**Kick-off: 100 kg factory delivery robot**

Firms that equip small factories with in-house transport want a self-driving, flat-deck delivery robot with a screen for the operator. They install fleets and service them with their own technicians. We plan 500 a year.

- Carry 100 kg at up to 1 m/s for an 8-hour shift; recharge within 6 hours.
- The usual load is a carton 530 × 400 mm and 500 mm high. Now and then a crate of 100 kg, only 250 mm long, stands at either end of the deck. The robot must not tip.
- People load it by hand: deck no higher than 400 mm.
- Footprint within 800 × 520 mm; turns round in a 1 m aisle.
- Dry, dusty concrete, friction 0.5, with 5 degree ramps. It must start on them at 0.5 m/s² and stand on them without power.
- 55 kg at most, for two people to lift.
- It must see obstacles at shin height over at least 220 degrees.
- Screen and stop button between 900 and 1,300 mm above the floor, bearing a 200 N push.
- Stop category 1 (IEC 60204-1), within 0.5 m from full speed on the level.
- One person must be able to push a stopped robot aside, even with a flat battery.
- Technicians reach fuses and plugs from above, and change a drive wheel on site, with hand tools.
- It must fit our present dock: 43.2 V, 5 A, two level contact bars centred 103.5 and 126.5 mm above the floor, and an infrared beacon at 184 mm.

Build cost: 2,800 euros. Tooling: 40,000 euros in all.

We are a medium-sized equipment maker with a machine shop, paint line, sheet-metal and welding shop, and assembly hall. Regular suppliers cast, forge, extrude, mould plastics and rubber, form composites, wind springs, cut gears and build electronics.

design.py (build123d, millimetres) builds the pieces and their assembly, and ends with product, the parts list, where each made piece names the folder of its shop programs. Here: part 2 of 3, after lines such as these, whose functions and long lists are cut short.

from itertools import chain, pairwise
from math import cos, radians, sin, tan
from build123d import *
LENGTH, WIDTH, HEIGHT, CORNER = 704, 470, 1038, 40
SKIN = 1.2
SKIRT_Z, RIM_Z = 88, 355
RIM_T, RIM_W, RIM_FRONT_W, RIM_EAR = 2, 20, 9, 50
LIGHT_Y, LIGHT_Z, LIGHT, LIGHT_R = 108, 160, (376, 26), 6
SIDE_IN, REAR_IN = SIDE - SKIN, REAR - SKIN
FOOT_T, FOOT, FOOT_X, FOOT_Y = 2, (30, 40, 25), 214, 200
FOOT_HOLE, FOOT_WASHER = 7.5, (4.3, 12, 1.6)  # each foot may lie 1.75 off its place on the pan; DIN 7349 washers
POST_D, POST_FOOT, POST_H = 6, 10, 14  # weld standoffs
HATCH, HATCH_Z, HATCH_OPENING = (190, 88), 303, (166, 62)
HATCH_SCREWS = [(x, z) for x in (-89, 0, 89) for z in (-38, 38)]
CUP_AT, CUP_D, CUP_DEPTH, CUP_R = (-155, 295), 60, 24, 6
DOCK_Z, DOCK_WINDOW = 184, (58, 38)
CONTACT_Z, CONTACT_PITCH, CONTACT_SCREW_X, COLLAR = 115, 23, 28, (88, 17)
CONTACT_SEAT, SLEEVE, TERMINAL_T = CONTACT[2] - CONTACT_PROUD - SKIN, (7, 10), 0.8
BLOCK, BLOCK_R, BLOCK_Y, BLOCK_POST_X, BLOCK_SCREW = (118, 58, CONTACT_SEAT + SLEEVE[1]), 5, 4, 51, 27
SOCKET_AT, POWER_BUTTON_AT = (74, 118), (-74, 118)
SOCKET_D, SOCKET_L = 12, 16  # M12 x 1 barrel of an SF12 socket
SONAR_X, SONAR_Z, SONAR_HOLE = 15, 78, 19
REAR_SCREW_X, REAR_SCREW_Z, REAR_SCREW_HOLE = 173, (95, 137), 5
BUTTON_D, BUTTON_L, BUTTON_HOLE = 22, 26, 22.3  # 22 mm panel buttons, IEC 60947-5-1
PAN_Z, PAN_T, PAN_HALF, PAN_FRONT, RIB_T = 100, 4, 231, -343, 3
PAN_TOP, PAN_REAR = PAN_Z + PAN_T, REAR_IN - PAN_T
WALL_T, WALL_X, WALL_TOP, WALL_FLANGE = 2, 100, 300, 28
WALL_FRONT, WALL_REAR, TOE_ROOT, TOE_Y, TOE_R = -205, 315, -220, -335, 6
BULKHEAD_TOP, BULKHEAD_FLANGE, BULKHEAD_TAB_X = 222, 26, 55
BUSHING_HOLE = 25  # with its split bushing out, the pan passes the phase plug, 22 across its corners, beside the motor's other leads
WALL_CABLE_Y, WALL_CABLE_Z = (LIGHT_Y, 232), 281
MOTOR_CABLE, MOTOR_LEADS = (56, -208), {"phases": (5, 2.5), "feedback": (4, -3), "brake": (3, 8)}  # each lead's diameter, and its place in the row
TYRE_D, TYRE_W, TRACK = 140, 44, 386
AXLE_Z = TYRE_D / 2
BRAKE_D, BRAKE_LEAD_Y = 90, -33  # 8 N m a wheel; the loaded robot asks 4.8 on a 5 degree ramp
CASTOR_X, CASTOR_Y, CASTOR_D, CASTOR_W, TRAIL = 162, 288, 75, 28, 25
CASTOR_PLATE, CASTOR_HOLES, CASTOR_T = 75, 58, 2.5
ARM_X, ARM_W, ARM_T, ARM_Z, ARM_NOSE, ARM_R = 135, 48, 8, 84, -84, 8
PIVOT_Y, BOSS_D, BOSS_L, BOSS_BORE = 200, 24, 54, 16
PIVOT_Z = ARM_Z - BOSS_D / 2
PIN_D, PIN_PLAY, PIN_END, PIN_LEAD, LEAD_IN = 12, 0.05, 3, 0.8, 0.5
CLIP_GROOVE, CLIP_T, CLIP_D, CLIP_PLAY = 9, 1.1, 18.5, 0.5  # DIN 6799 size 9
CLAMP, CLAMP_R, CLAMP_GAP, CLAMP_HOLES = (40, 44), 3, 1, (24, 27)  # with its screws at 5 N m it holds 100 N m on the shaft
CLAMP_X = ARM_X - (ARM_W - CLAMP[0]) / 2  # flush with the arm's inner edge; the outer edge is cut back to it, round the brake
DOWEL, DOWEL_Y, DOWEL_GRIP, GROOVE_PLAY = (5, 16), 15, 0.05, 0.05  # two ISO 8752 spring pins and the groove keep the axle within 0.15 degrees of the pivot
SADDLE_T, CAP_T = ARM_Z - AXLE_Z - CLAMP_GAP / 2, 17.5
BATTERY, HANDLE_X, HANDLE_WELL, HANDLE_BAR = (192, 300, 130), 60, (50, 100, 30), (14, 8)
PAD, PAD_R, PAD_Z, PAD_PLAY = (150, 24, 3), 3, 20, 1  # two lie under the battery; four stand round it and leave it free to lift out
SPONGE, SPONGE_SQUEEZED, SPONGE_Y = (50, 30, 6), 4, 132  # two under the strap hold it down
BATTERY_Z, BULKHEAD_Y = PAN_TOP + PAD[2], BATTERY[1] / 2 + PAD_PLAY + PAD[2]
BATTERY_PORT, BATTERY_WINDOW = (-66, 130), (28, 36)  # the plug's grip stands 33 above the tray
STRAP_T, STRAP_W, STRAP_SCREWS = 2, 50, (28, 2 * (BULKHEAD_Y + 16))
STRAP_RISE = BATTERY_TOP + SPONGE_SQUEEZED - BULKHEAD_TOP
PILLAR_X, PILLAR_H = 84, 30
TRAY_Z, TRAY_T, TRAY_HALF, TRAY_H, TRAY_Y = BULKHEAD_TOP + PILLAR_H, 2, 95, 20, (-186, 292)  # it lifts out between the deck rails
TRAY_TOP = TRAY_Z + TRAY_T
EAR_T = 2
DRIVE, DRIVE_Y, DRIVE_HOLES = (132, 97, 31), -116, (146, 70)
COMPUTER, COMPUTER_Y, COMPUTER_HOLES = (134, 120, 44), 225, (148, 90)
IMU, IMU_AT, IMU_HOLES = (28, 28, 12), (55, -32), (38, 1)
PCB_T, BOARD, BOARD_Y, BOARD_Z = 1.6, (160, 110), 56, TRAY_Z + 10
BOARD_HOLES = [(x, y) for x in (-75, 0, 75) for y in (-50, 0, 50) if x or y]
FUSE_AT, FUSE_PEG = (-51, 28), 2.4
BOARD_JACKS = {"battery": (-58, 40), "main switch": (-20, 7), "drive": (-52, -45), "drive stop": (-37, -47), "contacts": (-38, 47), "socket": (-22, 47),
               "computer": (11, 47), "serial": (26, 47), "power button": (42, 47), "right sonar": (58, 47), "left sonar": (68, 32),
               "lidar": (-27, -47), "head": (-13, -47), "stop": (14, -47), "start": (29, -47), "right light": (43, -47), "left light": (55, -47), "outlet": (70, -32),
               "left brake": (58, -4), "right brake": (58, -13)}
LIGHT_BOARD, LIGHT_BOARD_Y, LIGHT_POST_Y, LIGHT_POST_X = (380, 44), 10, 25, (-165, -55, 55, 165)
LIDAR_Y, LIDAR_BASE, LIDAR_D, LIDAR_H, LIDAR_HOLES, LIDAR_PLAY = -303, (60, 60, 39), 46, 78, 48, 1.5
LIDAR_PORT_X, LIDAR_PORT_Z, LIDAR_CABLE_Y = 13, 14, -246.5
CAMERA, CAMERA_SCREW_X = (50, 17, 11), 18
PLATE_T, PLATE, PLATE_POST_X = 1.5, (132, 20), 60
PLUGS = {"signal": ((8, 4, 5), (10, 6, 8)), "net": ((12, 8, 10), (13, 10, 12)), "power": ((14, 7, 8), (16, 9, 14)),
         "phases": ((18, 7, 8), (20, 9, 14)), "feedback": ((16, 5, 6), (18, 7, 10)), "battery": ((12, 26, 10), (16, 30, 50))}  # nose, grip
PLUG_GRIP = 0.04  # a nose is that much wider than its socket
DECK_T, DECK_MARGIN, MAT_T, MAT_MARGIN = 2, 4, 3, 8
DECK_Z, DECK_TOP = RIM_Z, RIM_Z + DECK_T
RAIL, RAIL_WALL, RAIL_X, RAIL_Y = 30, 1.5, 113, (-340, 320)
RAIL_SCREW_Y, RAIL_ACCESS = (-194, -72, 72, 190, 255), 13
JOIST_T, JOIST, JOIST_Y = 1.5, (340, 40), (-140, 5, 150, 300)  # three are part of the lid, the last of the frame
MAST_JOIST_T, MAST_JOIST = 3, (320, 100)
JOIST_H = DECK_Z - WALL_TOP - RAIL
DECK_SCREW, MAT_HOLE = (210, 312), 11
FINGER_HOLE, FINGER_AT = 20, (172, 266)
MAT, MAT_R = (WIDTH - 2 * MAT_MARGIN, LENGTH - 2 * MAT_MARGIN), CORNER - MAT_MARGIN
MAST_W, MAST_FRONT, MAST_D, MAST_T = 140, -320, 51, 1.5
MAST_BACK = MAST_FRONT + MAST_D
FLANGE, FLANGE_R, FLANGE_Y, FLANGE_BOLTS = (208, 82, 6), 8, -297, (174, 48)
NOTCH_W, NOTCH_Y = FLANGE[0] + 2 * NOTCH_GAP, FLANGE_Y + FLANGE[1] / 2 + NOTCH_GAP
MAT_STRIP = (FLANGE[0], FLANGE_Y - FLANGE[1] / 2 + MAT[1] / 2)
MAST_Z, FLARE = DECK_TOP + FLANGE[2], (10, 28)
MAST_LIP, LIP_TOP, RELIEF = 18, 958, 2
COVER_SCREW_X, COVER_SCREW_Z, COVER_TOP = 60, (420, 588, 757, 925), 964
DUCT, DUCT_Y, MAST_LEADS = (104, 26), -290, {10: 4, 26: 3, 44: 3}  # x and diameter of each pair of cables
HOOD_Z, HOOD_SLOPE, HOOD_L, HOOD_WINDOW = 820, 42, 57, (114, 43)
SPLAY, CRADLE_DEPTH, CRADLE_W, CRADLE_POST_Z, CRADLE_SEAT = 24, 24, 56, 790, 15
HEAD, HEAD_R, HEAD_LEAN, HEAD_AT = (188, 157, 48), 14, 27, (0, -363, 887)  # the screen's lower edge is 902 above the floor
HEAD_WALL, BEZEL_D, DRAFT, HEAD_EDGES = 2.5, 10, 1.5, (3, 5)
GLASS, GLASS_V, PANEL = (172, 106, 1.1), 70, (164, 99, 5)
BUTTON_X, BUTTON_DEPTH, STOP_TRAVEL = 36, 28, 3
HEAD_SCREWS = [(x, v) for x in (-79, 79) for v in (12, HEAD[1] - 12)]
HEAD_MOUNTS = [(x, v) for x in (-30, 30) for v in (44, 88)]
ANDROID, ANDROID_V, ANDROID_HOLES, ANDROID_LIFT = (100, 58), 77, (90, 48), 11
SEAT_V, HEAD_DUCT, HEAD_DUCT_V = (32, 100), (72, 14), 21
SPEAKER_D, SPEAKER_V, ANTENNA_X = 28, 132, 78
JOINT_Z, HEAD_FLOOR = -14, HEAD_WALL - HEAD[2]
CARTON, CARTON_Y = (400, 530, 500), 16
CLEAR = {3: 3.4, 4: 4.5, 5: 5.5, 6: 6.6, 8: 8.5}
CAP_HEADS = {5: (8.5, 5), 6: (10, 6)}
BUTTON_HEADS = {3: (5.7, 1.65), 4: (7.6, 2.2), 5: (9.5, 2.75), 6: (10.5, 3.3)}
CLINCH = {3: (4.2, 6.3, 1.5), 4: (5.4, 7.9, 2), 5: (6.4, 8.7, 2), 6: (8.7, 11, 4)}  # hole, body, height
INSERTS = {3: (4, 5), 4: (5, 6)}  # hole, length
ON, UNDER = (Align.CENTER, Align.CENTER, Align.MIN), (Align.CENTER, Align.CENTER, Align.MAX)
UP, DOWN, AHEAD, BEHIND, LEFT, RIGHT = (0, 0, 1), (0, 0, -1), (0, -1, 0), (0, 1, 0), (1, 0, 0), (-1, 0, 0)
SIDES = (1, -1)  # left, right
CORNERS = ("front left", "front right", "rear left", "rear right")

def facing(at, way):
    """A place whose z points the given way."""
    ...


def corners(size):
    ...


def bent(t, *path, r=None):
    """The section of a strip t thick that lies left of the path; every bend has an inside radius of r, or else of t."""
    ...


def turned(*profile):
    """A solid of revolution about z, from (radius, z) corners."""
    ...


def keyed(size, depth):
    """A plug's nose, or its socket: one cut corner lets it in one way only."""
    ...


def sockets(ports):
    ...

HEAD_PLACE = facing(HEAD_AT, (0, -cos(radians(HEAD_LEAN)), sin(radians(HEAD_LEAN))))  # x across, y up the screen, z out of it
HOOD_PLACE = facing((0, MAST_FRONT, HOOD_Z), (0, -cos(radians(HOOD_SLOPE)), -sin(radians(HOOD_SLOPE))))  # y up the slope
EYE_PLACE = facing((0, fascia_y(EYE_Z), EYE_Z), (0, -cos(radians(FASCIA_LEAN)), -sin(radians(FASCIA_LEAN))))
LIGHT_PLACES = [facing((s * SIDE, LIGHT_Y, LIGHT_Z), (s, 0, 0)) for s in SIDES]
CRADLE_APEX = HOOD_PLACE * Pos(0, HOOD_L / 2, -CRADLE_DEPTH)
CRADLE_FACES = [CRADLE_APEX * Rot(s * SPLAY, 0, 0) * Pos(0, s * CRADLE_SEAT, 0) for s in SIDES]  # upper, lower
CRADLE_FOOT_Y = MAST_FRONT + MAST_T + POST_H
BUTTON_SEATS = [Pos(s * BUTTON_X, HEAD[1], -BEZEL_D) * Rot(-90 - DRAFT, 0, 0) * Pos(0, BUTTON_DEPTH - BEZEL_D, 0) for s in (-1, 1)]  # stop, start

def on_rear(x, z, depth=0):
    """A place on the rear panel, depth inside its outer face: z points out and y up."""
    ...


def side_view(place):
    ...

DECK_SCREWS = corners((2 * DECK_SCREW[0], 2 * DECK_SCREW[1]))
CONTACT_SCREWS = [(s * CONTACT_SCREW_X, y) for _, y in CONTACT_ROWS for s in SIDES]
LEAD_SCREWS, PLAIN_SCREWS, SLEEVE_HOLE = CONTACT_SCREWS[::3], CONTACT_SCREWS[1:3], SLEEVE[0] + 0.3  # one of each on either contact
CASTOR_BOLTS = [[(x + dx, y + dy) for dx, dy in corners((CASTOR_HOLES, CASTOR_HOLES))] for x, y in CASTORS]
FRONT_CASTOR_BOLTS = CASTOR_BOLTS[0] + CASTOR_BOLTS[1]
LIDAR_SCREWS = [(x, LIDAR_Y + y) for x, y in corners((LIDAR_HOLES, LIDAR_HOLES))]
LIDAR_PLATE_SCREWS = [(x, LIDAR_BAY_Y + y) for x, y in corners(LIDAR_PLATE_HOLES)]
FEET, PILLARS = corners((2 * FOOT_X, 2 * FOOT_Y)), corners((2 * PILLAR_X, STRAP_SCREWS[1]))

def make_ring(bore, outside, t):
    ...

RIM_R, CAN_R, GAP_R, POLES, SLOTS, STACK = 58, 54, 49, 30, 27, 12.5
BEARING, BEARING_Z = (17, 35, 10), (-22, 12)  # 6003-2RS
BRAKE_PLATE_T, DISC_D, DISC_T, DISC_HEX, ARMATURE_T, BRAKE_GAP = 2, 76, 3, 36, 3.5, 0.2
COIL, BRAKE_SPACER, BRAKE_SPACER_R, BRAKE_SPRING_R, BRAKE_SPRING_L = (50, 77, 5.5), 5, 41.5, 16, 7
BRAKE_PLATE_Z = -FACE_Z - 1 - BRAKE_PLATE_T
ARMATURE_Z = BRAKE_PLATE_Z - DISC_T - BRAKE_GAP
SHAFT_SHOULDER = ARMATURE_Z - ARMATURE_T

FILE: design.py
def make_brake_armature():
    """Slides on the end plate's spacers, which take its torque."""
    with BuildPart() as armature:
        with BuildSketch(Plane.XY.offset(ARMATURE_Z)):
            Circle(BRAKE_D / 2)
            Circle(10, mode=Mode.SUBTRACT)
            with PolarLocations(BRAKE_SPACER_R, 3):
                Circle((BRAKE_SPACER + BRAKE_GAP) / 2, mode=Mode.SUBTRACT)
        extrude(amount=-ARMATURE_T)
    return armature.part


def make_brake_disc():
    """Lined on both faces; it floats on the cover's hexagon."""
    with BuildPart() as disc:
        with BuildSketch(Plane.XY.offset(BRAKE_PLATE_Z - BRAKE_GAP / 2)):
            Circle(DISC_D / 2)
            RegularPolygon(DISC_HEX / 2, 6, major_radius=False, mode=Mode.SUBTRACT)
        extrude(amount=-DISC_T)
    return disc.part


def make_brake_end_plate():
    """Three spacers tie it to the magnet; their screws are left out"""
    with BuildPart() as plate:
        with BuildSketch(Plane.XY.offset(BRAKE_PLATE_Z)):
            Circle(BRAKE_D / 2)
            Circle(25, mode=Mode.SUBTRACT)
        extrude(amount=BRAKE_PLATE_T)
        with BuildSketch(Plane.XY.offset(BRAKE_PLATE_Z)), PolarLocations(BRAKE_SPACER_R, 3):
            Circle(BRAKE_SPACER / 2)
        extrude(amount=SHAFT_SHOULDER - BRAKE_PLATE_Z)
    return plate.part


def make_bearing_inner():
    return make_ring(BEARING[0], 22.8, BEARING[2])


def make_bearing_outer():
    return make_ring(22.9, BEARING[1], BEARING[2])


def make_tyre():
    with BuildPart() as tyre:
        with BuildSketch(Plane.XZ):
            with Locations((RIM_R, 0)):
                Rectangle(TYRE_D / 2 - RIM_R, TYRE_W, align=(Align.MIN, Align.CENTER))
            fillet(vertices().group_by(Axis.X)[-1], 8)
            with Locations((TYRE_D / 2, 0)), GridLocations(0, 8, 1, 3):
                Rectangle(3, 1.6, mode=Mode.SUBTRACT)
        revolve(axis=Axis.Z)
    return tyre.part


# ================================================================ castor: one bought unit; the origin lies on the floor under the swivel
CROWN_Z, FORK_IN = PAN_Z - 14, CASTOR_W / 2 + 3


def make_castor_plate():
    with BuildPart() as plate:
        with BuildSketch(Plane.XY.offset(PAN_Z)):
            RectangleRounded(CASTOR_PLATE, CASTOR_PLATE, 7)
            with Locations(*corners((CASTOR_HOLES, CASTOR_HOLES))):
                Circle(CLEAR[6] / 2, mode=Mode.SUBTRACT)
        extrude(amount=-CASTOR_T)
        add(turned((0, PAN_Z - 1), (26, PAN_Z - 1), (26, CROWN_Z + 7), (23, CROWN_Z + 5), (6, CROWN_Z + 5), (6, CROWN_Z - 0.1), (14, CROWN_Z - 0.1), (12, CROWN_Z - 3), (0, CROWN_Z - 3)))  # races and king pin
    return plate.part


def make_castor_fork():
    axle = (-TRAIL, CASTOR_D / 2)
    with BuildPart() as fork:
        add(turned((6.05, CROWN_Z), (28, CROWN_Z), (28, CROWN_Z + 3), (25, CROWN_Z + 4.95), (6.05, CROWN_Z + 4.95)))
        for x in (FORK_IN, -FORK_IN - CASTOR_T):
            with BuildSketch(Plane.YZ.offset(x)):
                Polygon((20, CROWN_Z), (-20, CROWN_Z), (-TRAIL - 9, CASTOR_D / 2 + 2), (-TRAIL + 8, CASTOR_D / 2 - 5), (14, CROWN_Z - 14), align=None)
                with Locations(axle):
                    Circle(10)
            extrude(amount=CASTOR_T)
        with BuildSketch(Plane.YZ), Locations(axle):
            Circle(4)
        extrude(amount=FORK_IN, both=True)
        for x in (FORK_IN + CASTOR_T, -FORK_IN - CASTOR_T - 3.5):
            with BuildSketch(Plane.YZ.offset(x)), Locations(axle):
                RegularPolygon(6, 6)
            extrude(amount=3.5)
    return fork.part


def make_castor_wheel():
    tread, half = CASTOR_D / 2, CASTOR_W / 2
    side = [(4.05, FORK_IN - 0.2), (9, FORK_IN - 0.2), (11, half - 3), (26, half - 3), (28, half), (tread, half)]
    with BuildPart() as wheel:
        add(turned(*side, *[(r, -z) for r, z in reversed(side)]))
        fillet(wheel.edges().filter_by(GeomType.CIRCLE).group_by(SortBy.RADIUS)[-1], 6)
    return wheel.part


# ================================================================ battery and electronics
BATTERY_PORTS = {"battery": ("battery", Pos(*BATTERY_PORT, BATTERY[2]))}
DRIVE_PORTS = {f"{side} {kind}": (kind, facing((s * x, -DRIVE[1] / 2, 14), AHEAD)) for side, s in (("left", 1), ("right", -1)) for kind, x in (("phases", 54), ("feedback", 28))}
DRIVE_PORTS |= {name: (kind, facing((x, DRIVE[1] / 2, 14), BEHIND))
                for name, kind, x in (("drive power", "power", BOARD_JACKS["drive"][0]), ("drive stop", "signal", BOARD_JACKS["drive stop"][0]), ("drive CAN", "signal", 2))}
COMPUTER_FRONT = {"battery data": "signal", "computer power": "signal", "lower camera": "signal", "serial": "signal", "computer CAN": "signal", "computer lidar": "net",
                  "computer head": "net", "front camera": "signal", "upper camera": "signal", "computer IMU": "signal"}
COMPUTER_PORTS = {name: (kind, facing((-40 + 11 * k, -COMPUTER[1] / 2, 10 + 15 * (k % 2)), AHEAD)) for k, (name, kind) in enumerate(COMPUTER_FRONT.items())}
COMPUTER_PORTS["dock sensor"] = ("signal", facing((-44, COMPUTER[1] / 2, 25), BEHIND))
SERVICE_PORTS = {x: (kind, facing((x, COMPUTER[1] / 2, 25), BEHIND)) for x, kind in ((-10, "signal"), (8, "signal"), (30, "net"))}
IMU_PORTS = {"IMU": ("signal", Pos(0, 0, IMU[2]))}
LIDAR_PORTS = {"lidar power": ("signal", facing((-LIDAR_PORT_X, LIDAR_BASE[1] / 2, LIDAR_PORT_Z), BEHIND)), "lidar data": ("net", facing((LIDAR_PORT_X, LIDAR_BASE[1] / 2, LIDAR_PORT_Z), BEHIND))}
CAMERA_PORTS = {"USB": ("signal", facing((CAMERA[0] / 2, 0, CAMERA[2] / 2), LEFT))}
ANDROID_PORTS = {"head power": ("signal", facing((-10, -ANDROID[1] / 2, 7), AHEAD)), "head data": ("net", facing((10, -ANDROID[1] / 2, 7), AHEAD))}


def button_port(kind):
    return {"lead": (kind, facing((0, 0, -BUTTON_L), DOWN))}


def make_battery():
    with BuildPart() as battery:
        Box(*BATTERY, align=ON)
        fillet(battery.edges(), 4)
        add(sockets(BATTERY_PORTS), mode=Mode.SUBTRACT)
        with Locations(*[(s * HANDLE_X, 0, BATTERY[2]) for s in SIDES]):  # two sunk handles
            Box(*HANDLE_WELL, align=UNDER, mode=Mode.SUBTRACT)
            Box(HANDLE_BAR[0], HANDLE_WELL[1], HANDLE_BAR[1], align=UNDER)
    return battery.part


def make_battery_pad(size=PAD):
    with BuildPart() as pad:
        with BuildSketch():
            RectangleRounded(*size[:2], PAD_R)
        extrude(amount=size[2])
    return pad.part


def make_sponge_pad():
    return make_battery_pad(SPONGE)


def make_battery_strap():
    knee, toe = BULKHEAD_Y + 3, BULKHEAD_Y + BULKHEAD_FLANGE
    with BuildPart() as strap:
        extrude(Plane.YZ * bent(STRAP_T, (-toe, 0), (-knee, 0), (-knee, STRAP_RISE), (knee, STRAP_RISE), (knee, 0), (toe, 0)), STRAP_W / 2, both=True)
        with Locations(*corners(STRAP_SCREWS)):
            Hole(CLEAR[5] / 2)
    return strap.part


DRIVE_SCREWS = [(x, DRIVE_Y + y) for x, y in corners(DRIVE_HOLES)]
COMPUTER_SCREWS = [(x, COMPUTER_Y + y) for x, y in corners(COMPUTER_HOLES)]
IMU_SCREWS = [(IMU_AT[0] + s * IMU_HOLES[0] / 2, IMU_AT[1]) for s in SIDES]
BOARD_SCREWS = [(x, BOARD_Y + y) for x, y in BOARD_HOLES]


def make_tray():
    with BuildPart() as tray:
        extrude(Plane.XZ.offset(-TRAY_Y[1]) * bent(TRAY_T, (-TRAY_HALF, TRAY_H), (-TRAY_HALF, 0), (TRAY_HALF, 0), (TRAY_HALF, TRAY_H)), TRAY_Y[1] - TRAY_Y[0])
        with BuildSketch():
            with Locations(*DRIVE_SCREWS, *COMPUTER_SCREWS):
                Circle(CLINCH[4][0] / 2)
            with Locations(*IMU_SCREWS, *BOARD_SCREWS):
                Circle(CLINCH[3][0] / 2)
            with Locations(*PILLARS):
                Circle(CLEAR[4] / 2)
            with Locations(BATTERY_PORT):
                RectangleRounded(*BATTERY_WINDOW, 3)
        extrude(amount=TRAY_T, mode=Mode.SUBTRACT)
    return tray.part


def make_tray_pillar():
    """A hexagon spacer, M4 male below and female above."""
    with BuildPart() as pillar:
        with BuildSketch():
            RegularPolygon(3.5, 6, major_radius=False)
        extrude(amount=PILLAR_H)
        Cylinder(2, 6, align=UNDER)
        with Locations((0, 0, PILLAR_H)):
            Hole(2, 10)
    return pillar.part


def make_cased_unit(size, holes, screw, ports, fins=0):
    """A bought unit on a foot plate with ears."""
    with BuildPart() as unit:
        Box(*size, align=ON)
        with BuildSketch():
            RectangleRounded(holes[0] + 10, size[1], 2)
            with Locations(*holes[1]):
                Circle(CLEAR[screw] / 2, mode=Mode.SUBTRACT)
        extrude(amount=EAR_T)
        if fins:
            with Locations((0, 0, size[2])), GridLocations(size[0] / (fins + 1), 0, fins, 1):
                Box(5, size[1], 7, align=UNDER, mode=Mode.SUBTRACT)
        add(sockets(ports), mode=Mode.SUBTRACT)
    return unit.part


def make_servo_drive():
    return make_cased_unit(DRIVE, (DRIVE_HOLES[0], corners(DRIVE_HOLES)), 4, DRIVE_PORTS, fins=13)


def make_computer():
    return make_cased_unit(COMPUTER, (COMPUTER_HOLES[0], corners(COMPUTER_HOLES)), 4, COMPUTER_PORTS | SERVICE_PORTS, fins=15)


def make_imu():
    return make_cased_unit(IMU, (IMU_HOLES[0], [(s * IMU_HOLES[0] / 2, 0) for s in SIDES]), 3, IMU_PORTS)


def make_power_board():
    with BuildPart() as board:
        with BuildSketch():
            Rectangle(*BOARD)
            with Locations(*BOARD_HOLES):
                Circle(1.6, mode=Mode.SUBTRACT)
            with Locations(FUSE_AT):
                Circle(FUSE_PEG / 2, mode=Mode.SUBTRACT)
        extrude(amount=PCB_T)
    return board.part


def make_lidar():
    with BuildPart() as lidar:
        with BuildSketch():
            RectangleRounded(*LIDAR_BASE[:2], 3)
        extrude(amount=LIDAR_BASE[2])
        Cylinder(LIDAR_D / 2, LIDAR_H, align=ON)
        fillet(lidar.edges().sort_by(Axis.Z)[-1], 2)
        with Locations(*corners((LIDAR_HOLES, LIDAR_HOLES))):
            Cylinder(1.5, 7, align=ON, mode=Mode.SUBTRACT)
        add(sockets(LIDAR_PORTS), mode=Mode.SUBTRACT)
    return lidar.part


def make_camera(lenses=(-17, 0, 17)):
    """Looks along +z; its back lies on z = 0."""
    with BuildPart() as camera:
        with BuildSketch():
            RectangleRounded(*CAMERA[:2], 3)
        extrude(amount=CAMERA[2])
        with Locations(*[(x, 0, CAMERA[2]) for x in lenses]):
            Cylinder(4, 1, align=UNDER, mode=Mode.SUBTRACT)
        with Locations(*[(s * CAMERA_SCREW_X, 0) for s in SIDES]):
            Cylinder(1.5, 6, align=ON, mode=Mode.SUBTRACT)
        add(sockets(CAMERA_PORTS), mode=Mode.SUBTRACT)
    return camera.part


def make_dock_sensor():
    return make_camera(lenses=(0,))


def make_plug(kind):
    nose, grip = PLUGS[kind]
    with BuildPart() as plug:
        Box(*grip, align=ON)
        add(keyed((nose[0] + PLUG_GRIP, nose[1] + PLUG_GRIP), nose[2]))
    return plug.part


def make_button_body(kind="signal"):
    """z = 0 lies on the panel."""
    with BuildPart() as body:
        add(turned((0, -BUTTON_L), (BUTTON_D / 2, -BUTTON_L), (BUTTON_D / 2, 0), (12.5, 0), (12.5, 1.2), (11.5, 2), (9, 2), (9, -1), (9.8, -1), (9.8, -STOP_TRAVEL - 2), (0, -STOP_TRAVEL - 2)))
        add(sockets(button_port(kind)), mode=Mode.SUBTRACT)
    return body.part


PLUNGER = [(0, -2), (9.75, -2), (9.75, -1), (8.95, -1)]  # its collar keeps a cap in its body


def make_button_cap(proud):
    with BuildPart() as cap:
        add(turned(*PLUNGER, (8.95, proud), (0, proud)))
        fillet(cap.edges().sort_by(Axis.Z)[-1], 1.5)
    return cap.part


def make_mushroom(proud):
    with BuildPart() as cap:
        add(turned(*PLUNGER, (8.95, proud - 11), (14.5, proud - 11), (14.5, proud), (0, proud)))
        fillet(cap.edges().sort_by(Axis.Z)[-1], 5)
    return cap.part


def make_sonar_sleeve():
    return turned((7.3, -12), (SONAR_HOLE / 2 + 0.2, -12), (SONAR_HOLE / 2 + 0.2, 0), (11.5, 0), (10.5, 2), (7.3, 2))


def make_sonar():
    return turned((0, -20), (7.5, -20), (7.5, 1), (0, 1))


def make_charge_socket():
    """z = 0 lies on the panel. A key lets the charger's plug in one way only."""
    with BuildPart() as socket:
        add(turned((0, -SOCKET_L), (SOCKET_D / 2, -SOCKET_L), (SOCKET_D / 2, 0), (7, 0), (7, 2), (4.5, 2), (4.5, -7), (0, -7)))
        with Locations(*[(s * 2, 0, -7) for s in SIDES]):
            Cylinder(0.8, 6, align=ON)
        with Locations((0, 4.2, -7)):
            Box(1.5, 1.2, 9, align=ON)
    return socket.part


def make_ring_terminal():
    with BuildPart() as terminal:
        with BuildSketch():
            Circle(4)
            Rectangle(8, 4, align=(Align.MIN, Align.CENTER))
            Circle(2.15, mode=Mode.SUBTRACT)
        extrude(amount=TERMINAL_T)
        with Locations((10, 0, 2.2)):
            Box(7, 4.4, 4.4)
    return terminal.part


def make_grommet(hole, bore, t):
    """For a sheet t thick; a barb behind it keeps the grommet in."""
    neck = hole / 2
    return turned((bore / 2, -t - 2), (neck - 0.5, -t - 2), (neck + 0.4, -t), (neck, -t), (neck, 0), (neck + 2, 0), (neck + 2, 1.5), (bore / 2, 1.5))


def make_cable_bushing():
    """Grips the three leads of a motor."""
    with BuildPart() as bushing:
        add(make_grommet(BUSHING_HOLE, 0, PAN_T))
        for d, x in MOTOR_LEADS.values():
            with Locations((x, 0)):
                Hole(d / 2)
    return bushing.part


def make_cable_entry():
    """A split rubber plug in the mast's foot, which grips each cable."""
    with BuildPart() as entry:
        with BuildSketch():
            SlotOverall(DUCT[0] + 0.8, DUCT[1] + 0.8)
        extrude(amount=-FLANGE[2])
        with BuildSketch():
            SlotOverall(DUCT[0] + 6, DUCT[1] + 6)
        extrude(amount=2)
        for x, d in MAST_LEADS.items():
            with Locations((x, 0), (-x, 0)):
                Cylinder(d / 2, 3 * FLANGE[2], mode=Mode.SUBTRACT)
    return entry.part


# ================================================================ deck
MAST_BOLTS = [(x, FLANGE_Y + y) for x, y in corners(FLANGE_BOLTS)]
FINGER_HOLES = [(s * FINGER_AT[0], FINGER_AT[1]) for s in SIDES]


def make_deck_rail():
    """Square tube; the screws' heads go in through the larger holes."""
    with BuildPart() as rail:
        with BuildSketch(Plane.XZ.offset(-RAIL_Y[1])):
            RectangleRounded(RAIL, RAIL, 2 * RAIL_WALL)
            RectangleRounded(RAIL - 2 * RAIL_WALL, RAIL - 2 * RAIL_WALL, RAIL_WALL, mode=Mode.SUBTRACT)
        extrude(amount=RAIL_Y[1] - RAIL_Y[0])
        with Locations(*[(0, y, RAIL / 2) for y in RAIL_SCREW_Y]):
            CounterBoreHole(CLEAR[6] / 2, RAIL_ACCESS / 2, RAIL / 2)
    return rail.part


def deck_channel(size, t):
    """z = 0 is the back of its web."""
    length, half = size[0], size[1] / 2
    with BuildPart() as rib:
        extrude(Plane.YZ * bent(t, (half, -JOIST_H), (half, 0), (-half, 0), (-half, -JOIST_H)), length / 2, both=True)
    return rib.part


def make_deck_rib():
    """Stands on its legs, on the frame."""
    return deck_channel(JOIST, JOIST_T)


def make_lid_rib():
    """Lies on its back, under the lid."""
    return deck_channel(JOIST, JOIST_T)


def make_mast_rib():
    """The origin lies in the cable duct."""
    with BuildPart() as rib:
        add(deck_channel(MAST_JOIST, MAST_JOIST_T))
        with BuildSketch():
            with Locations(*[(x, y - DUCT_Y) for x, y in MAST_BOLTS]):
                Circle(CLINCH[6][0] / 2)
            SlotOverall(*DUCT)
        extrude(amount=-MAST_JOIST_T, mode=Mode.SUBTRACT)
    return rib.part


def notch(width, back):
    """The deck's room for the mast: open to the front, with round corners at y = back."""
    return Pos(0, back) * RectangleRounded(width, LENGTH / 2, FLANGE_R, align=(Align.CENTER, Align.MAX), mode=Mode.PRIVATE)


def make_mast_pad():
    """Fills the lid's notch, under the mast and ahead of it; the mast's bolts clamp through it."""
    with BuildPart() as pad:
        with BuildSketch():
            Rectangle(WIDTH, LENGTH - 2 * DECK_MARGIN)
            add(notch(FLANGE[0], FLANGE_Y + FLANGE[1] / 2), mode=Mode.INTERSECT)
            with Locations(*MAST_BOLTS):
                Circle(CLEAR[6] / 2, mode=Mode.SUBTRACT)
            with Locations((0, DUCT_Y)):
                SlotOverall(*DUCT, mode=Mode.SUBTRACT)
        extrude(amount=DECK_T)
    return pad.part


def make_deck_plate():
    """The lid: with its four screws out it lifts off by its finger holes, and the electronics lie open."""
    with BuildPart() as deck:
        with BuildSketch():
            RectangleRounded(WIDTH - 2 * DECK_MARGIN, LENGTH - 2 * DECK_MARGIN, CORNER - DECK_MARGIN)
            with Locations(*DECK_SCREWS):
                Circle(CLEAR[5] / 2, mode=Mode.SUBTRACT)
            with Locations(*FINGER_HOLES):
                Circle(FINGER_HOLE / 2, mode=Mode.SUBTRACT)
            add(notch(NOTCH_W, NOTCH_Y), mode=Mode.SUBTRACT)
        extrude(amount=DECK_T)
    return deck.part


def make_deck_mat():
    with BuildPart() as mat:
        with BuildSketch():
            RectangleRounded(*MAT, MAT_R)
            with Locations(*DECK_SCREWS):
                Circle(MAT_HOLE / 2, mode=Mode.SUBTRACT)  # the screws' heads lie below the load
            with Locations(*FINGER_HOLES):
                Circle(FINGER_HOLE / 2, mode=Mode.SUBTRACT)
            add(notch(NOTCH_W, NOTCH_Y), mode=Mode.SUBTRACT)
        extrude(amount=MAT_T)
    return mat.part


def make_mat_strip():
    """Carries the mat on in front of the mast."""
    with BuildPart() as strip:
        Box(*MAT_STRIP, MAT_T, align=ON)
    return strip.part


# ================================================================ mast
HOOD_KNEE = side_view(HOOD_PLACE * Pos(0, HOOD_L))
HEAD_HEEL = side_view(HEAD_PLACE * Pos(0, 0, -HEAD[2]))
HOOD_TOP = (HOOD_KNEE[0], HEAD_AT[2] - (HOOD_KNEE[0] - HEAD_AT[1]) * tan(radians(HEAD_LEAN)))


def make_mast():
    """A lipped channel. Its sides run out into the hood's cheeks, the head's cradle and the flare of the foot."""
    half, bend = MAST_W / 2, 2 * MAST_T
    front, back, lip_z = MAST_FRONT + bend, MAST_BACK - bend, MAST_Z + FLARE[1] + RELIEF
    with BuildPart() as mast:
        for x in (half - MAST_T, -half):
            with BuildSketch(Plane.YZ.offset(x)):
                Polygon((front, MAST_Z), (MAST_BACK + FLARE[0], MAST_Z), (MAST_BACK, lip_z - RELIEF), (back - 1, lip_z - RELIEF), (back - 1, lip_z), (back, lip_z),
                        (back, HEAD_HEEL[1] + (back - HEAD_HEEL[0]) / tan(radians(HEAD_LEAN))), HEAD_HEEL, HOOD_TOP, HOOD_KNEE,
                        (MAST_FRONT - RELIEF * tan(radians(HOOD_SLOPE)), HOOD_Z + RELIEF), (front + 1, HOOD_Z + RELIEF), (front + 1, HOOD_Z), (front, HOOD_Z), align=None)
                fillet(vertices().sort_by_distance((*HEAD_HEEL, 0))[0], HEAD_EDGES[1])
            extrude(amount=MAST_T)
        extrude(Plane.XY.offset(MAST_Z) * bent(MAST_T, (-half, front + 1), (-half, MAST_FRONT), (half, MAST_FRONT), (half, front + 1)), HOOD_Z - MAST_Z)
        for path in ([(half, back - 1), (half, MAST_BACK), (half - MAST_LIP, MAST_BACK)], [(MAST_LIP - half, MAST_BACK), (-half, MAST_BACK), (-half, back - 1)]):
            extrude(Plane.XY.offset(lip_z) * bent(MAST_T, *path), LIP_TOP - lip_z)
        with BuildSketch(Plane.XZ.offset(-MAST_BACK)), Locations(*[(s * COVER_SCREW_X, z) for s in SIDES for z in COVER_SCREW_Z]):
            Circle(CLINCH[3][0] / 2)
        extrude(amount=MAST_T, mode=Mode.SUBTRACT)
    return mast.part


def make_mast_flange():
    with BuildPart() as flange:
        with BuildSketch():
            RectangleRounded(*FLANGE[:2], FLANGE_R)
            with Locations(*corners(FLANGE_BOLTS)):
                Circle(CLEAR[6] / 2, mode=Mode.SUBTRACT)
            with Locations((0, DUCT_Y - FLANGE_Y)):
                SlotOverall(*DUCT, mode=Mode.SUBTRACT)
        extrude(amount=FLANGE[2])
    return flange.part


def make_hood():
    with BuildPart() as hood:
        extrude(Plane.YZ * bent(MAST_T, (HOOD_TOP[0], HOOD_TOP[1] - 1), HOOD_KNEE, (MAST_FRONT, HOOD_Z)), MAST_W / 2 - MAST_T, both=True)
        with BuildSketch(Plane(HOOD_PLACE)), Locations((0, HOOD_L / 2)):
            RectangleRounded(*HOOD_WINDOW, 2)
        extrude(amount=-MAST_T, mode=Mode.SUBTRACT)
    return hood.part


def make_head_seat():
    with BuildPart() as seat:
        with BuildSketch():
            with Locations((0, sum(SEAT_V) / 2)):
                Rectangle(MAST_W - 2 * MAST_T, SEAT_V[1] - SEAT_V[0])
            with Locations(*HEAD_MOUNTS):
                Circle(CLEAR[4] / 2, mode=Mode.SUBTRACT)
        extrude(amount=-WALL_T)
    return seat.part


def make_mast_cover():
    with BuildPart() as cover:
        with BuildSketch():
            RectangleRounded(MAST_W - 4, COVER_TOP - MAST_Z - 2, 2, align=(Align.CENTER, Align.MAX))
            with Locations(*[(s * COVER_SCREW_X, z - COVER_TOP) for s in SIDES for z in COVER_SCREW_Z]):
                Circle(CLEAR[3] / 2, mode=Mode.SUBTRACT)
        extrude(amount=SKIN)
    return cover.part

def make_camera_cradle():
    """The hood cameras' views cross in the window: the lower one looks ahead, up to 13 degrees above level, and the upper one at the floor."""
    tip, apex = side_view(CRADLE_FACES[0] * Pos(0, CRADLE_SEAT)), side_view(CRADLE_APEX)
    knee = (CRADLE_FOOT_Y, apex[1] - (CRADLE_FOOT_Y - apex[0]) / tan(radians(HOOD_SLOPE - SPLAY)))
    with BuildPart() as cradle:
        extrude(Plane.YZ * bent(PLATE_T, tip, apex, knee, (CRADLE_FOOT_Y, CRADLE_POST_Z - 8)), CRADLE_W / 2, both=True)
        for face in (*CRADLE_FACES, facing((0, CRADLE_FOOT_Y, CRADLE_POST_Z), AHEAD)):
            with BuildSketch(Plane(face)), GridLocations(2 * CAMERA_SCREW_X, 0, 2, 1):
                Circle(CLEAR[3] / 2)
            extrude(amount=-PLATE_T, mode=Mode.SUBTRACT)
    return cradle.part


# ================================================================ head: the screen lies in z = 0, the lower edge on y = 0
ANDROID_SCREWS = [(x, ANDROID_V + v) for x, v in corners(ANDROID_HOLES)]
PILLAR_FLOOR, PILLAR_BORE, ROOT_R, MOUNT_H = JOINT_Z - HEAD_WALL, 3.3, 0.7, 7.5
HEAD_STEP, STEP_PLAY = (1.4, 2), 0.25  # the tongue between the halves: from the outside, and high
HEAD_RIB, HEAD_RIB_END = (1.5, 9), 22  # thick and high; high at the side walls


def head_half(depth, edge, wall=0):
    """The outside of one half, drafted from the parting over depth; with wall, the room in it."""
    with BuildPart() as half:
        with BuildSketch(Plane.XY.offset(-BEZEL_D)), Locations((0, HEAD[1] / 2)):
            RectangleRounded(HEAD[0] - 2 * wall, HEAD[1] - 2 * wall, HEAD_R - wall)
        extrude(amount=abs(depth) - wall, dir=(0, 0, depth), taper=DRAFT)
        fillet(half.edges().group_by(Axis.Z)[-1 if depth > 0 else 0], max(edge - wall, 1))
    return half.part


def head_step(inset, height):
    with BuildPart() as step:
        with BuildSketch(Plane.XY.offset(-BEZEL_D)), Locations((0, HEAD[1] / 2)):
            RectangleRounded(HEAD[0] - 2 * inset, HEAD[1] - 2 * inset, HEAD_R - inset)
        extrude(amount=height)
    return step.part


def peg(at, z0, z1, r):
    """A core pin with 1 degree of draft: radius r at its free end z1."""
    return Pos(*at) * turned((0, z0), (r + abs(z1 - z0) * tan(radians(1)), z0), (r, z1), (0, z1))


def screw_boss(at, z0, z1, r):
    """A boss with the same draft. It stands on a wall at z0, and is rounded into it."""
    foot, sunk = r + abs(z1 - z0) * tan(radians(1)), z0 + (ROOT_R if z1 < z0 else -ROOT_R)
    with BuildPart() as post:
        with BuildSketch(Plane.XZ):
            Polygon((0, sunk), (foot + 2 * ROOT_R, sunk), (foot + 2 * ROOT_R, z0), (foot, z0), (r, z1), (0, z1), align=None)
            fillet(vertices().sort_by_distance((foot, z0, 0))[0], ROOT_R)
        revolve(axis=Axis.Z)
    return Pos(*at) * post.part


def insert_pin(at, mouth, floor):
    """The hole in a boss: a seat for an M3 insert, and a drafted core under it."""
    seat = mouth + (INSERTS[3][1] + 1) * (1 if floor > mouth else -1)
    return Pos(*at) * turned((0, mouth), (INSERTS[3][0] / 2, mouth), (INSERTS[3][0] / 2, seat), (INSERTS[3][0] / 2 - 0.2, floor), (0, floor))


def make_head_bezel():
    with BuildPart() as bezel:
        add(head_half(BEZEL_D, HEAD_EDGES[0]))
        add([head_half(BEZEL_D, HEAD_EDGES[0], HEAD_WALL), head_step(HEAD_STEP[0] - STEP_PLAY, HEAD_STEP[1] + STEP_PLAY)], mode=Mode.SUBTRACT)
        add([screw_boss(at, -HEAD_WALL, JOINT_Z, 3.6) for at in HEAD_SCREWS])
        add([insert_pin(at, JOINT_Z, -HEAD_WALL) for at in HEAD_SCREWS], mode=Mode.SUBTRACT)
        with BuildSketch(), Locations((0, GLASS_V)):
            RectangleRounded(GLASS[0] + 1, GLASS[1] + 1, 3.5)
        extrude(amount=-GLASS[2], mode=Mode.SUBTRACT)
        with BuildSketch(), Locations((0, GLASS_V)):
            RectangleRounded(PANEL[0] + 2, PANEL[1] + 2, 1)
        extrude(amount=-HEAD_WALL, mode=Mode.SUBTRACT)
    return bezel.part


def head_back_pins():
    """The holes that open to the back of the head."""
    return [*(peg(at, -HEAD[2], PILLAR_FLOOR, PILLAR_BORE) for at in HEAD_SCREWS),
            *(Pos(*at, -HEAD[2]) * Cylinder(INSERTS[4][0] / 2, INSERTS[4][1] + 2, align=ON, mode=Mode.PRIVATE) for at in HEAD_MOUNTS)]


def head_ribs():
    """They lead a push on the head from its side walls to the four mounts."""
    (thick, high), reach, rows = HEAD_RIB, HEAD[0] / 2 - HEAD_WALL, sorted({v for _, v in ANDROID_SCREWS})
    with BuildPart() as ribs:
        with BuildSketch(Plane.XY.offset(HEAD_FLOOR)):
            with Locations(*[(0, v) for v in rows]):
                Rectangle(2 * reach, thick)
        extrude(amount=HEAD_RIB_END, taper=0.6)
        with BuildSketch(Plane.XZ), Locations((0, HEAD_FLOOR + high)):
            Trapezoid(2 * reach, HEAD_RIB_END - high, 20, align=(Align.CENTER, Align.MAX), rotation=180)
        extrude(amount=-HEAD[1], mode=Mode.SUBTRACT)
        with BuildSketch(Plane.XY.offset(HEAD_FLOOR)), Locations(*[(x, (v + rows[1]) / 2) for x, v in HEAD_MOUNTS[::2]]):
            Rectangle(thick, rows[1] - HEAD_MOUNTS[0][1])
        extrude(amount=MOUNT_H - 1, taper=0.6)
    return ribs.part


def make_head_back():
    depth, pins = BEZEL_D - HEAD[2], head_back_pins()
    with BuildPart() as back:
        add([head_half(depth, HEAD_EDGES[1]), head_step(*HEAD_STEP)])
        add([head_half(depth, HEAD_EDGES[1], HEAD_WALL), head_step(HEAD_WALL, HEAD_STEP[1])], mode=Mode.SUBTRACT)
        add(head_ribs())
        add([screw_boss(at, HEAD_FLOOR, JOINT_Z, PILLAR_BORE + 1.7) for at in HEAD_SCREWS])
        add([screw_boss(at, HEAD_FLOOR, HEAD_FLOOR + MOUNT_H, 4.4) for at in HEAD_MOUNTS])
        add([screw_boss(at, HEAD_FLOOR, HEAD_FLOOR + ANDROID_LIFT, 3.6) for at in ANDROID_SCREWS])
        with Locations((0, SPEAKER_V, HEAD_FLOOR)):
            add(make_ring(SPEAKER_D + 0.4, SPEAKER_D + 3.4, 3))
        add(pins, mode=Mode.SUBTRACT)
        add([insert_pin(at, HEAD_FLOOR + ANDROID_LIFT, HEAD_FLOOR) for at in ANDROID_SCREWS], mode=Mode.SUBTRACT)
        with Locations(*HEAD_SCREWS):
            Hole(CLEAR[3] / 2)
        with BuildSketch(Plane.XY.offset(HEAD_FLOOR)):
            with Locations((0, HEAD_DUCT_V)):
                SlotOverall(*HEAD_DUCT)
            with Locations((0, SPEAKER_V)):
                Circle(1.5)
                with PolarLocations(7, 6):
                    Circle(1.5)
        extrude(amount=-HEAD_WALL, mode=Mode.SUBTRACT)
        with Locations(*BUTTON_SEATS):
            Cylinder(BUTTON_HOLE / 2, 4 * HEAD_WALL, mode=Mode.SUBTRACT)
    return back.part


def make_touch_screen():
    """7 inch panel, bonded behind its cover glass."""
    with BuildPart() as screen:
        with BuildSketch():
            RectangleRounded(*GLASS[:2], 3)
        extrude(amount=-GLASS[2])
        Box(PANEL[0], PANEL[1], PANEL[2] + GLASS[2], align=UNDER)
    return screen.part


def make_android_board():
    with BuildPart() as board:
        with BuildSketch():
            RectangleRounded(*ANDROID, 3)
            with Locations(*corners(ANDROID_HOLES)):
                Circle(1.6, mode=Mode.SUBTRACT)
        extrude(amount=PCB_T)
        with Locations((0, 7 - ANDROID[1] / 2)):
            Box(44, 14, 13, align=ON)  # sockets
        with Locations((-18, 8)):
            Box(28, 28, 8, align=ON)  # processor under its heat sink
        with Locations((22, 12)):
            Box(22, 16, 4, align=ON)  # radio
        add(sockets(ANDROID_PORTS), mode=Mode.SUBTRACT)
    return board.part


def make_speaker():
    return turned((0, 1.5), (11, 0.5), (12, 0), (SPEAKER_D / 2, 0), (SPEAKER_D / 2, 3), (8, 4), (8, 7), (0, 7))


def make_antenna():
    with BuildPart() as antenna:
        Box(10, 40, 0.6, align=ON)
    return antenna.part


def make_carton():
    with BuildPart() as carton:
        Box(*CARTON, align=ON)
        with Locations((0, 0, 5)):
            Box(*(v - 10 for v in CARTON), align=ON, mode=Mode.SUBTRACT)
    return carton.part


# ================================================================ fasteners
def make_cap_screw(d, length):
    """ISO 4762"""
    across, high = CAP_HEADS[d]
    with BuildPart() as screw:
        add(turned((0, -length), (d / 2, -length), (d / 2, 0), (across / 2, 0), (across / 2, high), (0, high)))
        with BuildSketch(Plane.XY.offset(high)):
            RegularPolygon((d - 1) / 2, 6, major_radius=False)
        extrude(amount=-high / 2, mode=Mode.SUBTRACT)
    return screw.part


def make_button_screw(d, length):
    """ISO 7380"""
    across, high = BUTTON_HEADS[d]
    with BuildPart() as screw:
        add(turned((0, -length), (d / 2, -length), (d / 2, 0), (across / 2, 0), (across / 2, high / 5), (across * 0.4, high * 0.65), (across / 4 + 0.3, high), (0, high)))
        with BuildSketch(Plane.XY.offset(high)):
            RegularPolygon(d * 0.32, 6, major_radius=False)
        extrude(amount=-high * 0.6, mode=Mode.SUBTRACT)
    return screw.part


def make_nut(d, flats, high, collar=0):
    with BuildPart() as nut:
        with BuildSketch():
            RegularPolygon(flats / 2, 6, major_radius=False)
        extrude(amount=high)
        if collar:
            Cylinder(flats * 0.45, high + collar, align=ON)
        Hole(d / 2)
    return nut.part


def make_clinch_nut(d):
    shank, body, high = CLINCH[d]
    return turned((d / 2, -0.9), (shank / 2, -0.9), (shank / 2, 0), (body / 2, 0), (body / 2, high), (d / 2, high))


def make_spring_pin():
    """ISO 8752, as it sits in its holes; free, it is 5.5 across."""
    with BuildPart() as pin:
        Cylinder((DOWEL[0] + DOWEL_GRIP) / 2, DOWEL[1], align=ON)
        chamfer(pin.edges().filter_by(GeomType.CIRCLE), LEAD_IN)
        Hole(DOWEL[0] / 2 - 1)
        Box(DOWEL[0], 0.4, DOWEL[1], align=(Align.MIN, Align.CENTER, Align.MIN), mode=Mode.SUBTRACT)
    return pin.part


def make_insert(d):
    hole, length = INSERTS[d]
    return turned((d / 2, -length), (hole / 2, -length), (hole / 2, 0), (d / 2, 0))


def make_weld_standoff():
    return turned((0, 0), (POST_FOOT / 2, 0), (POST_FOOT / 2, 1), (POST_D / 2, 1), (POST_D / 2, POST_H), (1.5, POST_H), (1.5, 4), (0, 4))


def make_e_clip():
    with BuildPart() as clip:
        add(make_ring(CLIP_GROOVE, CLIP_D, CLIP_T))
        with BuildSketch():
            Polygon((0, -3.8), (CLIP_D, -5), (CLIP_D, 5), (0, 3.8), align=None)
        extrude(amount=CLIP_T, mode=Mode.SUBTRACT)
    return clip.part


# ================================================================ where the copies stand
HUBS = [facing((s * TRACK / 2, 0, AXLE_Z), (s, 0, 0)) for s in SIDES]
PIVOTS = [facing((s * ARM_X, PIVOT_Y, PIVOT_Z), (s, 0, 0)) for s in SIDES]
FLIP = Rot(0, 180, 0)
HEAD_BUTTONS = [HEAD_PLACE * seat for seat in BUTTON_SEATS]
BUTTONS = {"Stop button": HEAD_BUTTONS[0], "Start button": HEAD_BUTTONS[1], "Power button": on_rear(*POWER_BUTTON_AT), "Main switch": on_rear(*CUP_AT, CUP_DEPTH)}
BUTTON_PANELS = (HEAD_WALL, HEAD_WALL, SKIN, SKIN)
SENSOR_PLATES = [place * Pos(0, 0, -SKIN - POST_H) for place in (EYE_PLACE, on_rear(0, DOCK_Z))]
CAMERAS = {"front": SENSOR_PLATES[0], "upper": CRADLE_FACES[0], "lower": CRADLE_FACES[1] * Rot(0, 0, 180)}
LIGHT_BOARDS = [place * Pos(0, 0, -SKIN - POST_H - PCB_T) for place in LIGHT_PLACES]
BLOCK_PLACE = on_rear(0, CONTACT_Z, SKIN)
TERMINALS = [BLOCK_PLACE * Pos(*at, -BLOCK[2]) * Rot(180, 0, turn) for at, turn in zip(LEAD_SCREWS, (0, 180))]
SONARS = [on_rear(s * SONAR_X, SONAR_Z) for s in SIDES]
ANDROID_PLACE = HEAD_PLACE * Pos(0, ANDROID_V, HEAD_FLOOR + ANDROID_LIFT)
UNITS = {"Battery": Pos(0, 0, BATTERY_Z), "Servo drive": Pos(0, DRIVE_Y, TRAY_TOP), "Computer": Pos(0, COMPUTER_Y, TRAY_TOP), "IMU": Pos(*IMU_AT, TRAY_TOP), "Lidar": Pos(0, LIDAR_Y, PAN_Z)}
PADS = {"Base pan-1": [Pos(0, s * 110, PAN_TOP) for s in SIDES],
        **{f"Bulkhead-{k}": [facing((0, s * BULKHEAD_Y, BATTERY_Z + PAD_Z), (0, -s, 0))] for k, s in ((1, 1), (2, -1))},
        **{f"{side} wall-1": [facing((s * WALL_X, 0, BATTERY_Z + PAD_Z), (-s, 0, 0))] for side, s in (("Left", 1), ("Right", -1))}}
SPONGES = {"Battery strap-1": [facing((0, s * SPONGE_Y, BULKHEAD_TOP + STRAP_RISE), DOWN) for s in SIDES]}
BUSHINGS = {"Base pan-1": [Pos(s * MOTOR_CABLE[0], MOTOR_CABLE[1], PAN_TOP) * Rot(0, 0, 90 - 90 * s) for s in SIDES]}
GROMMETS = {"Left wall-1": [facing((WALL_X + WALL_T, LIGHT_Y, WALL_CABLE_Z), LEFT)],
            "Right wall-1": [facing((-WALL_X - WALL_T, y, WALL_CABLE_Z), RIGHT) for y in WALL_CABLE_Y]}
POSTS = {"Shell-1": [*(place * Pos(x, LIGHT_POST_Y, -SKIN) * FLIP for place in LIGHT_PLACES for x in LIGHT_POST_X),
                     *(on_rear(s * x, z, SKIN) * FLIP for x, z in ((PLATE_POST_X, DOCK_Z), (BLOCK_POST_X, CONTACT_Z)) for s in SIDES)],
         "Fascia-1": [EYE_PLACE * Pos(s * PLATE_POST_X, 0, -SKIN) * FLIP for s in SIDES]}
MAST_POSTS = {"Mast-1": [facing((s * CAMERA_SCREW_X, MAST_FRONT + MAST_T, CRADLE_POST_Z), BEHIND) for s in SIDES]}
STANDOFFS = {"Tray-1": [Pos(x, y, TRAY_Z) for x, y in BOARD_SCREWS]}
FOOT_PLACES = [Pos(SIDE_IN * x / FOOT_X, y, PAN_TOP) * Rot(0, 0, 0 if x > 0 else 180) for x, y in FEET]

# Clinch nuts by size and by the piece that they are pressed into.
NUTS = {
    3: {"Shell-1": [on_rear(x, HATCH_Z + z, SKIN) * FLIP for x, z in HATCH_SCREWS],
        "Tray-1": [facing((x, y, TRAY_Z), DOWN) for x, y in IMU_SCREWS],
        "Mast-1": [facing((s * COVER_SCREW_X, MAST_BACK - MAST_T, z), AHEAD) for s in SIDES for z in COVER_SCREW_Z]},
    4: {"Tray-1": [facing((x, y, TRAY_Z), DOWN) for x, y in DRIVE_SCREWS + COMPUTER_SCREWS],
        "Base pan-1": [Pos(x, y, PAN_TOP) for x, y in LIDAR_PLATE_SCREWS],
        **{f"Bulkhead-{k}": [facing((x, y, BULKHEAD_TOP - WALL_T), DOWN) for x, y in PILLARS if y * s > 0] for k, s in ((1, 1), (2, -1))},
        **{f"Shell foot-{k}": [Pos(x, y, PAN_TOP + FOOT_T)] for k, (x, y) in enumerate(FEET, 1)}},
    5: {**{f"Bulkhead-{k}": [facing((x * STRAP_SCREWS[0] / 2, s * STRAP_SCREWS[1] / 2, BULKHEAD_TOP - WALL_T), DOWN) for x in SIDES] for k, s in ((1, 1), (2, -1))},
        "Shell rim-1": [facing((x, y, RIM_Z - RIM_T), DOWN) for x, y in DECK_SCREWS]},
    6: {"Base pan-1": [Pos(x, y, PAN_TOP) for x, y in FRONT_CASTOR_BOLTS],
        **{f"{side} wall-1": [facing((s * RAIL_X, y, WALL_TOP - WALL_T), DOWN) for y in RAIL_SCREW_Y] for side, s in (("Left", 1), ("Right", -1))},
        "Mast rib-1": [facing((x, y, DECK_Z - MAST_JOIST_T), DOWN) for x, y in MAST_BOLTS]}}
BRASS = {3: {"Head back-1": [HEAD_PLACE * Pos(*at, HEAD_FLOOR + ANDROID_LIFT) for at in ANDROID_SCREWS], "Head bezel-1": [HEAD_PLACE * Pos(*at, JOINT_Z) * FLIP for at in HEAD_SCREWS]},
         4: {"Head back-1": [HEAD_PLACE * Pos(*at, -HEAD[2]) * FLIP for at in HEAD_MOUNTS]}}


def behind(place, t, xs):
    """Screws that go in from the back of a plate t thick."""
    return [place * Pos(x, 0, -t) * FLIP for x in xs]


# Screws by size and by what they hold. Those that go into metal carry a locking patch
CAMERA_XS, PLATE_XS = (CAMERA_SCREW_X, -CAMERA_SCREW_X), (PLATE_POST_X, -PLATE_POST_X)
SCREWS = {
    "M3x6": {"hatch": [on_rear(x, HATCH_Z + z, -SKIN) for x, z in HATCH_SCREWS],
             "cover": [facing((s * COVER_SCREW_X, MAST_BACK + SKIN, z), BEHIND) for s in SIDES for z in COVER_SCREW_Z],
             **{f"{name} camera": behind(place, PLATE_T, CAMERA_XS) for name, place in CAMERAS.items()},
             "dock sensor": behind(SENSOR_PLATES[1], PLATE_T, CAMERA_XS),
             "power board": [Pos(x, y, BOARD_Z + PCB_T) for x, y in BOARD_SCREWS],
             "android": [HEAD_PLACE * Pos(*at, HEAD_FLOOR + ANDROID_LIFT + PCB_T) for at in ANDROID_SCREWS]},
    "M3x8": {"lidar": [facing((x, y, PAN_Z - RIB_T), DOWN) for x, y in LIDAR_SCREWS],
             "units": [Pos(x, y, TRAY_TOP + EAR_T) for x, y in IMU_SCREWS],
             **{f"light {k}": [place * Pos(x, LIGHT_POST_Y) * FLIP for x in LIGHT_POST_X] for k, place in enumerate(LIGHT_BOARDS, 1)},
             **{f"plate {k}": behind(place, PLATE_T, PLATE_XS) for k, place in enumerate(SENSOR_PLATES, 1)},
             "block": behind(BLOCK_PLACE, BLOCK[2], (BLOCK_POST_X, -BLOCK_POST_X)),
             "cradle": behind(facing((0, CRADLE_FOOT_Y, CRADLE_POST_Z), AHEAD), PLATE_T, CAMERA_XS),
             "head": [HEAD_PLACE * Pos(*at, PILLAR_FLOOR) * FLIP for at in HEAD_SCREWS]},
    "M4x6": {"rear": [on_rear(s * REAR_SCREW_X, z) for s in SIDES for z in REAR_SCREW_Z]},
    "M4x8": {"tray": [Pos(x, y, TRAY_TOP) for x, y in PILLARS],
             "units": [Pos(x, y, TRAY_TOP + EAR_T) for x, y in DRIVE_SCREWS + COMPUTER_SCREWS],
             "head": [HEAD_PLACE * Pos(*at, -HEAD[2] - WALL_T) * FLIP for at in HEAD_MOUNTS]},
    "M4x10": {"block": [on_rear(0, CONTACT_Z + BLOCK_SCREW)],
              "feet": [facing((x, y, PAN_Z - FOOT_WASHER[2]), DOWN) for x, y in FEET],
              "lidar plate": [facing((x, y, PAN_Z - RIB_T), DOWN) for x, y in LIDAR_PLATE_SCREWS]},
    "M4x16": {"contacts": [BLOCK_PLACE * Pos(*at, -BLOCK[2] - TERMINAL_T * (at in LEAD_SCREWS)) * FLIP for at in CONTACT_SCREWS]},
    "M5x8": {"strap": [Pos(x, y, BULKHEAD_TOP + STRAP_T) for x, y in corners(STRAP_SCREWS)], "deck": [Pos(x, y, DECK_TOP) for x, y in DECK_SCREWS]},
    "M6x10": {"rails": [Pos(s * RAIL_X, y, WALL_TOP + RAIL_WALL) for s in SIDES for y in RAIL_SCREW_Y]},
    "M6x12": {corner: [facing((x, y, PAN_Z - CASTOR_T), DOWN) for x, y in bolts] for corner, bolts in zip(CORNERS, CASTOR_BOLTS)},
    "M6x16": {"mast": [Pos(x, y, MAST_Z) for x, y in MAST_BOLTS]},
    "M6x40": {side: [facing((s * CLAMP_X + x, y, AXLE_Z - CLAMP_GAP / 2 - CAP_T), DOWN) for x, y in corners(CLAMP_HOLES)] for side, s in (("left", 1), ("right", -1))}}

# Every socket: the kind of its plug, its place and the copy that it belongs to.
PORTS = {name: (kind, UNITS[unit] * place, f"{unit}-1") for unit, ports in (("Battery", BATTERY_PORTS), ("Servo drive", DRIVE_PORTS), ("Computer", COMPUTER_PORTS), ("IMU", IMU_PORTS), ("Lidar", LIDAR_PORTS))
         for name, (kind, place) in ports.items()}
PORTS |= {name: (kind, ANDROID_PLACE * place, "Android board-1") for name, (kind, place) in ANDROID_PORTS.items()}
PORTS |= {f"{name} USB": ("signal", place * CAMERA_PORTS["USB"][1], f"Depth camera-{k}") for k, (name, place) in enumerate(CAMERAS.items(), 1)}
PORTS["dock USB"] = ("signal", SENSOR_PLATES[1] * CAMERA_PORTS["USB"][1], "Dock sensor-1")
PORTS |= {name: ("power" if name == "Main switch" else "signal", place * button_port("signal")["lead"][1], f"{name}-1") for name, place in BUTTONS.items()}
PLUG_NAMES = {"signal": "Signal plug", "net": "Network plug", "power": "Power plug", "phases": "Phase plug", "feedback": "Feedback plug", "battery": "Battery plug"}
PLUG_PLACES = {kind: {name: [place] for name, (k, place, _) in PORTS.items() if k == kind} for kind in PLUGS}


def places(groups):
    return chain(*groups.values())


def named(piece, groups):
    """For each group of places, its copies' names with their places."""
    numbers = iter(range(1, 1000))
    return {key: {f"{piece}-{next(numbers)}": place for place in group} for key, group in groups.items()}


def copies(piece, *numbers):
    return [f"{piece}-{n}" for n in numbers]


# ================================================================ cables
def point(place, x=0, y=0, z=0):
    return tuple((place * Pos(x, y, z)).position)


def plug_end(name):
    kind, place, _ = PORTS[name]
    return point(place, z=PLUGS[kind][1][2])


def cable(d, colour, *way, starts_on=None):
    """A cable along straight runs between corners, which are rounded to 3.5 diameters."""
    way = [Vector(p) for p in way]
    runs = [(b - a).normalized() for a, b in pairwise(way)]
    stations = [(way[0], runs[0])]
    for corner, (u, v) in zip(way[1:], pairwise(runs)):
        back = 3.5 * d * tan(radians(u.get_angle(v)) / 2)
        stations += [(corner - u * back, u), (corner + v * back, v)]
    stations.append((way[-1], runs[-1]))
    return {"d": d, "finish": colour + " rubber",
            "through": [[starts_on if starts_on and k < 3 else "chassis", [round(c, 2) for c in p], [round(c, 4) for c in u]] for k, (p, u) in enumerate(stations)]}


def to_board(jack, z, dx=0):
    """The last two corners of a cable that comes down from height z to a connector of the power board."""
    x, y = BOARD_JACKS[jack]
    return (x + dx, BOARD_Y + y, z), (x + dx, BOARD_Y + y, BOARD_Z + PCB_T)


def to_port(name, y, z):
    """The last corners of a cable that comes down from height z, at y, to a level plug."""
    end = plug_end(name)
    return (end[0], y, z), (end[0], y, end[2]), end


def from_head(x, *start):
    """Along the inside of the head to its duct, and down the mast at x."""
    depth = (DUCT_Y - HEAD_AT[1] - HEAD_DUCT_V * sin(radians(HEAD_LEAN))) / cos(radians(HEAD_LEAN))
    return *start, point(HEAD_PLACE, x, HEAD_DUCT_V, -depth), (x, DUCT_Y, HIGH), (x, WALL_FRONT, HIGH)


def from_button(name, s):
    z = -BUTTON_DEPTH
    return from_head(s * 26, plug_end(name), point(PORTS[name][1], z=21), *(point(HEAD_PLACE, s * x, v, z) for x, v in ((64, 110), (64, HEAD_DUCT_V), (26, HEAD_DUCT_V))))


def from_android(name):
    x = plug_end(name)[0]
    return from_head(x, plug_end(name), point(ANDROID_PLACE, x, HEAD_DUCT_V - ANDROID_V, 7))


def from_hood(name, s):
    _, y, z = end = plug_end(name)
    return end, (s * 44, y, z), (s * 44, DUCT_Y, z - 30), (s * 44, DUCT_Y, HIGH), (s * 44, WALL_FRONT, HIGH)


def from_rear(x, z, y0, y, lane):
    """From a fitting of the rear panel up behind the tray, and forward over the computer at x = lane."""
    return (x, y0, z), (x, y, z), (x, y, z + 40), (lane, y, TRAY_Z - 15), (lane, y, MID), (lane, 180, MID)


def from_terminal(place, s):
    _, y, z = end = point(place, 13.5, 0, 2.2)
    return end, (s * 56, y, z), (s * 56, 308, z), (s * 56, 308, MID), (s * 56, 180, MID)


def from_light(place, s):
    return point(place, 0, LIGHT_POST_Y), (s * 150, LIGHT_Y, LIGHT_Z + LIGHT_POST_Y), (s * 150, LIGHT_Y, WALL_CABLE_Z), (s * 86, LIGHT_Y, WALL_CABLE_Z), (s * 86, 70, LOW)
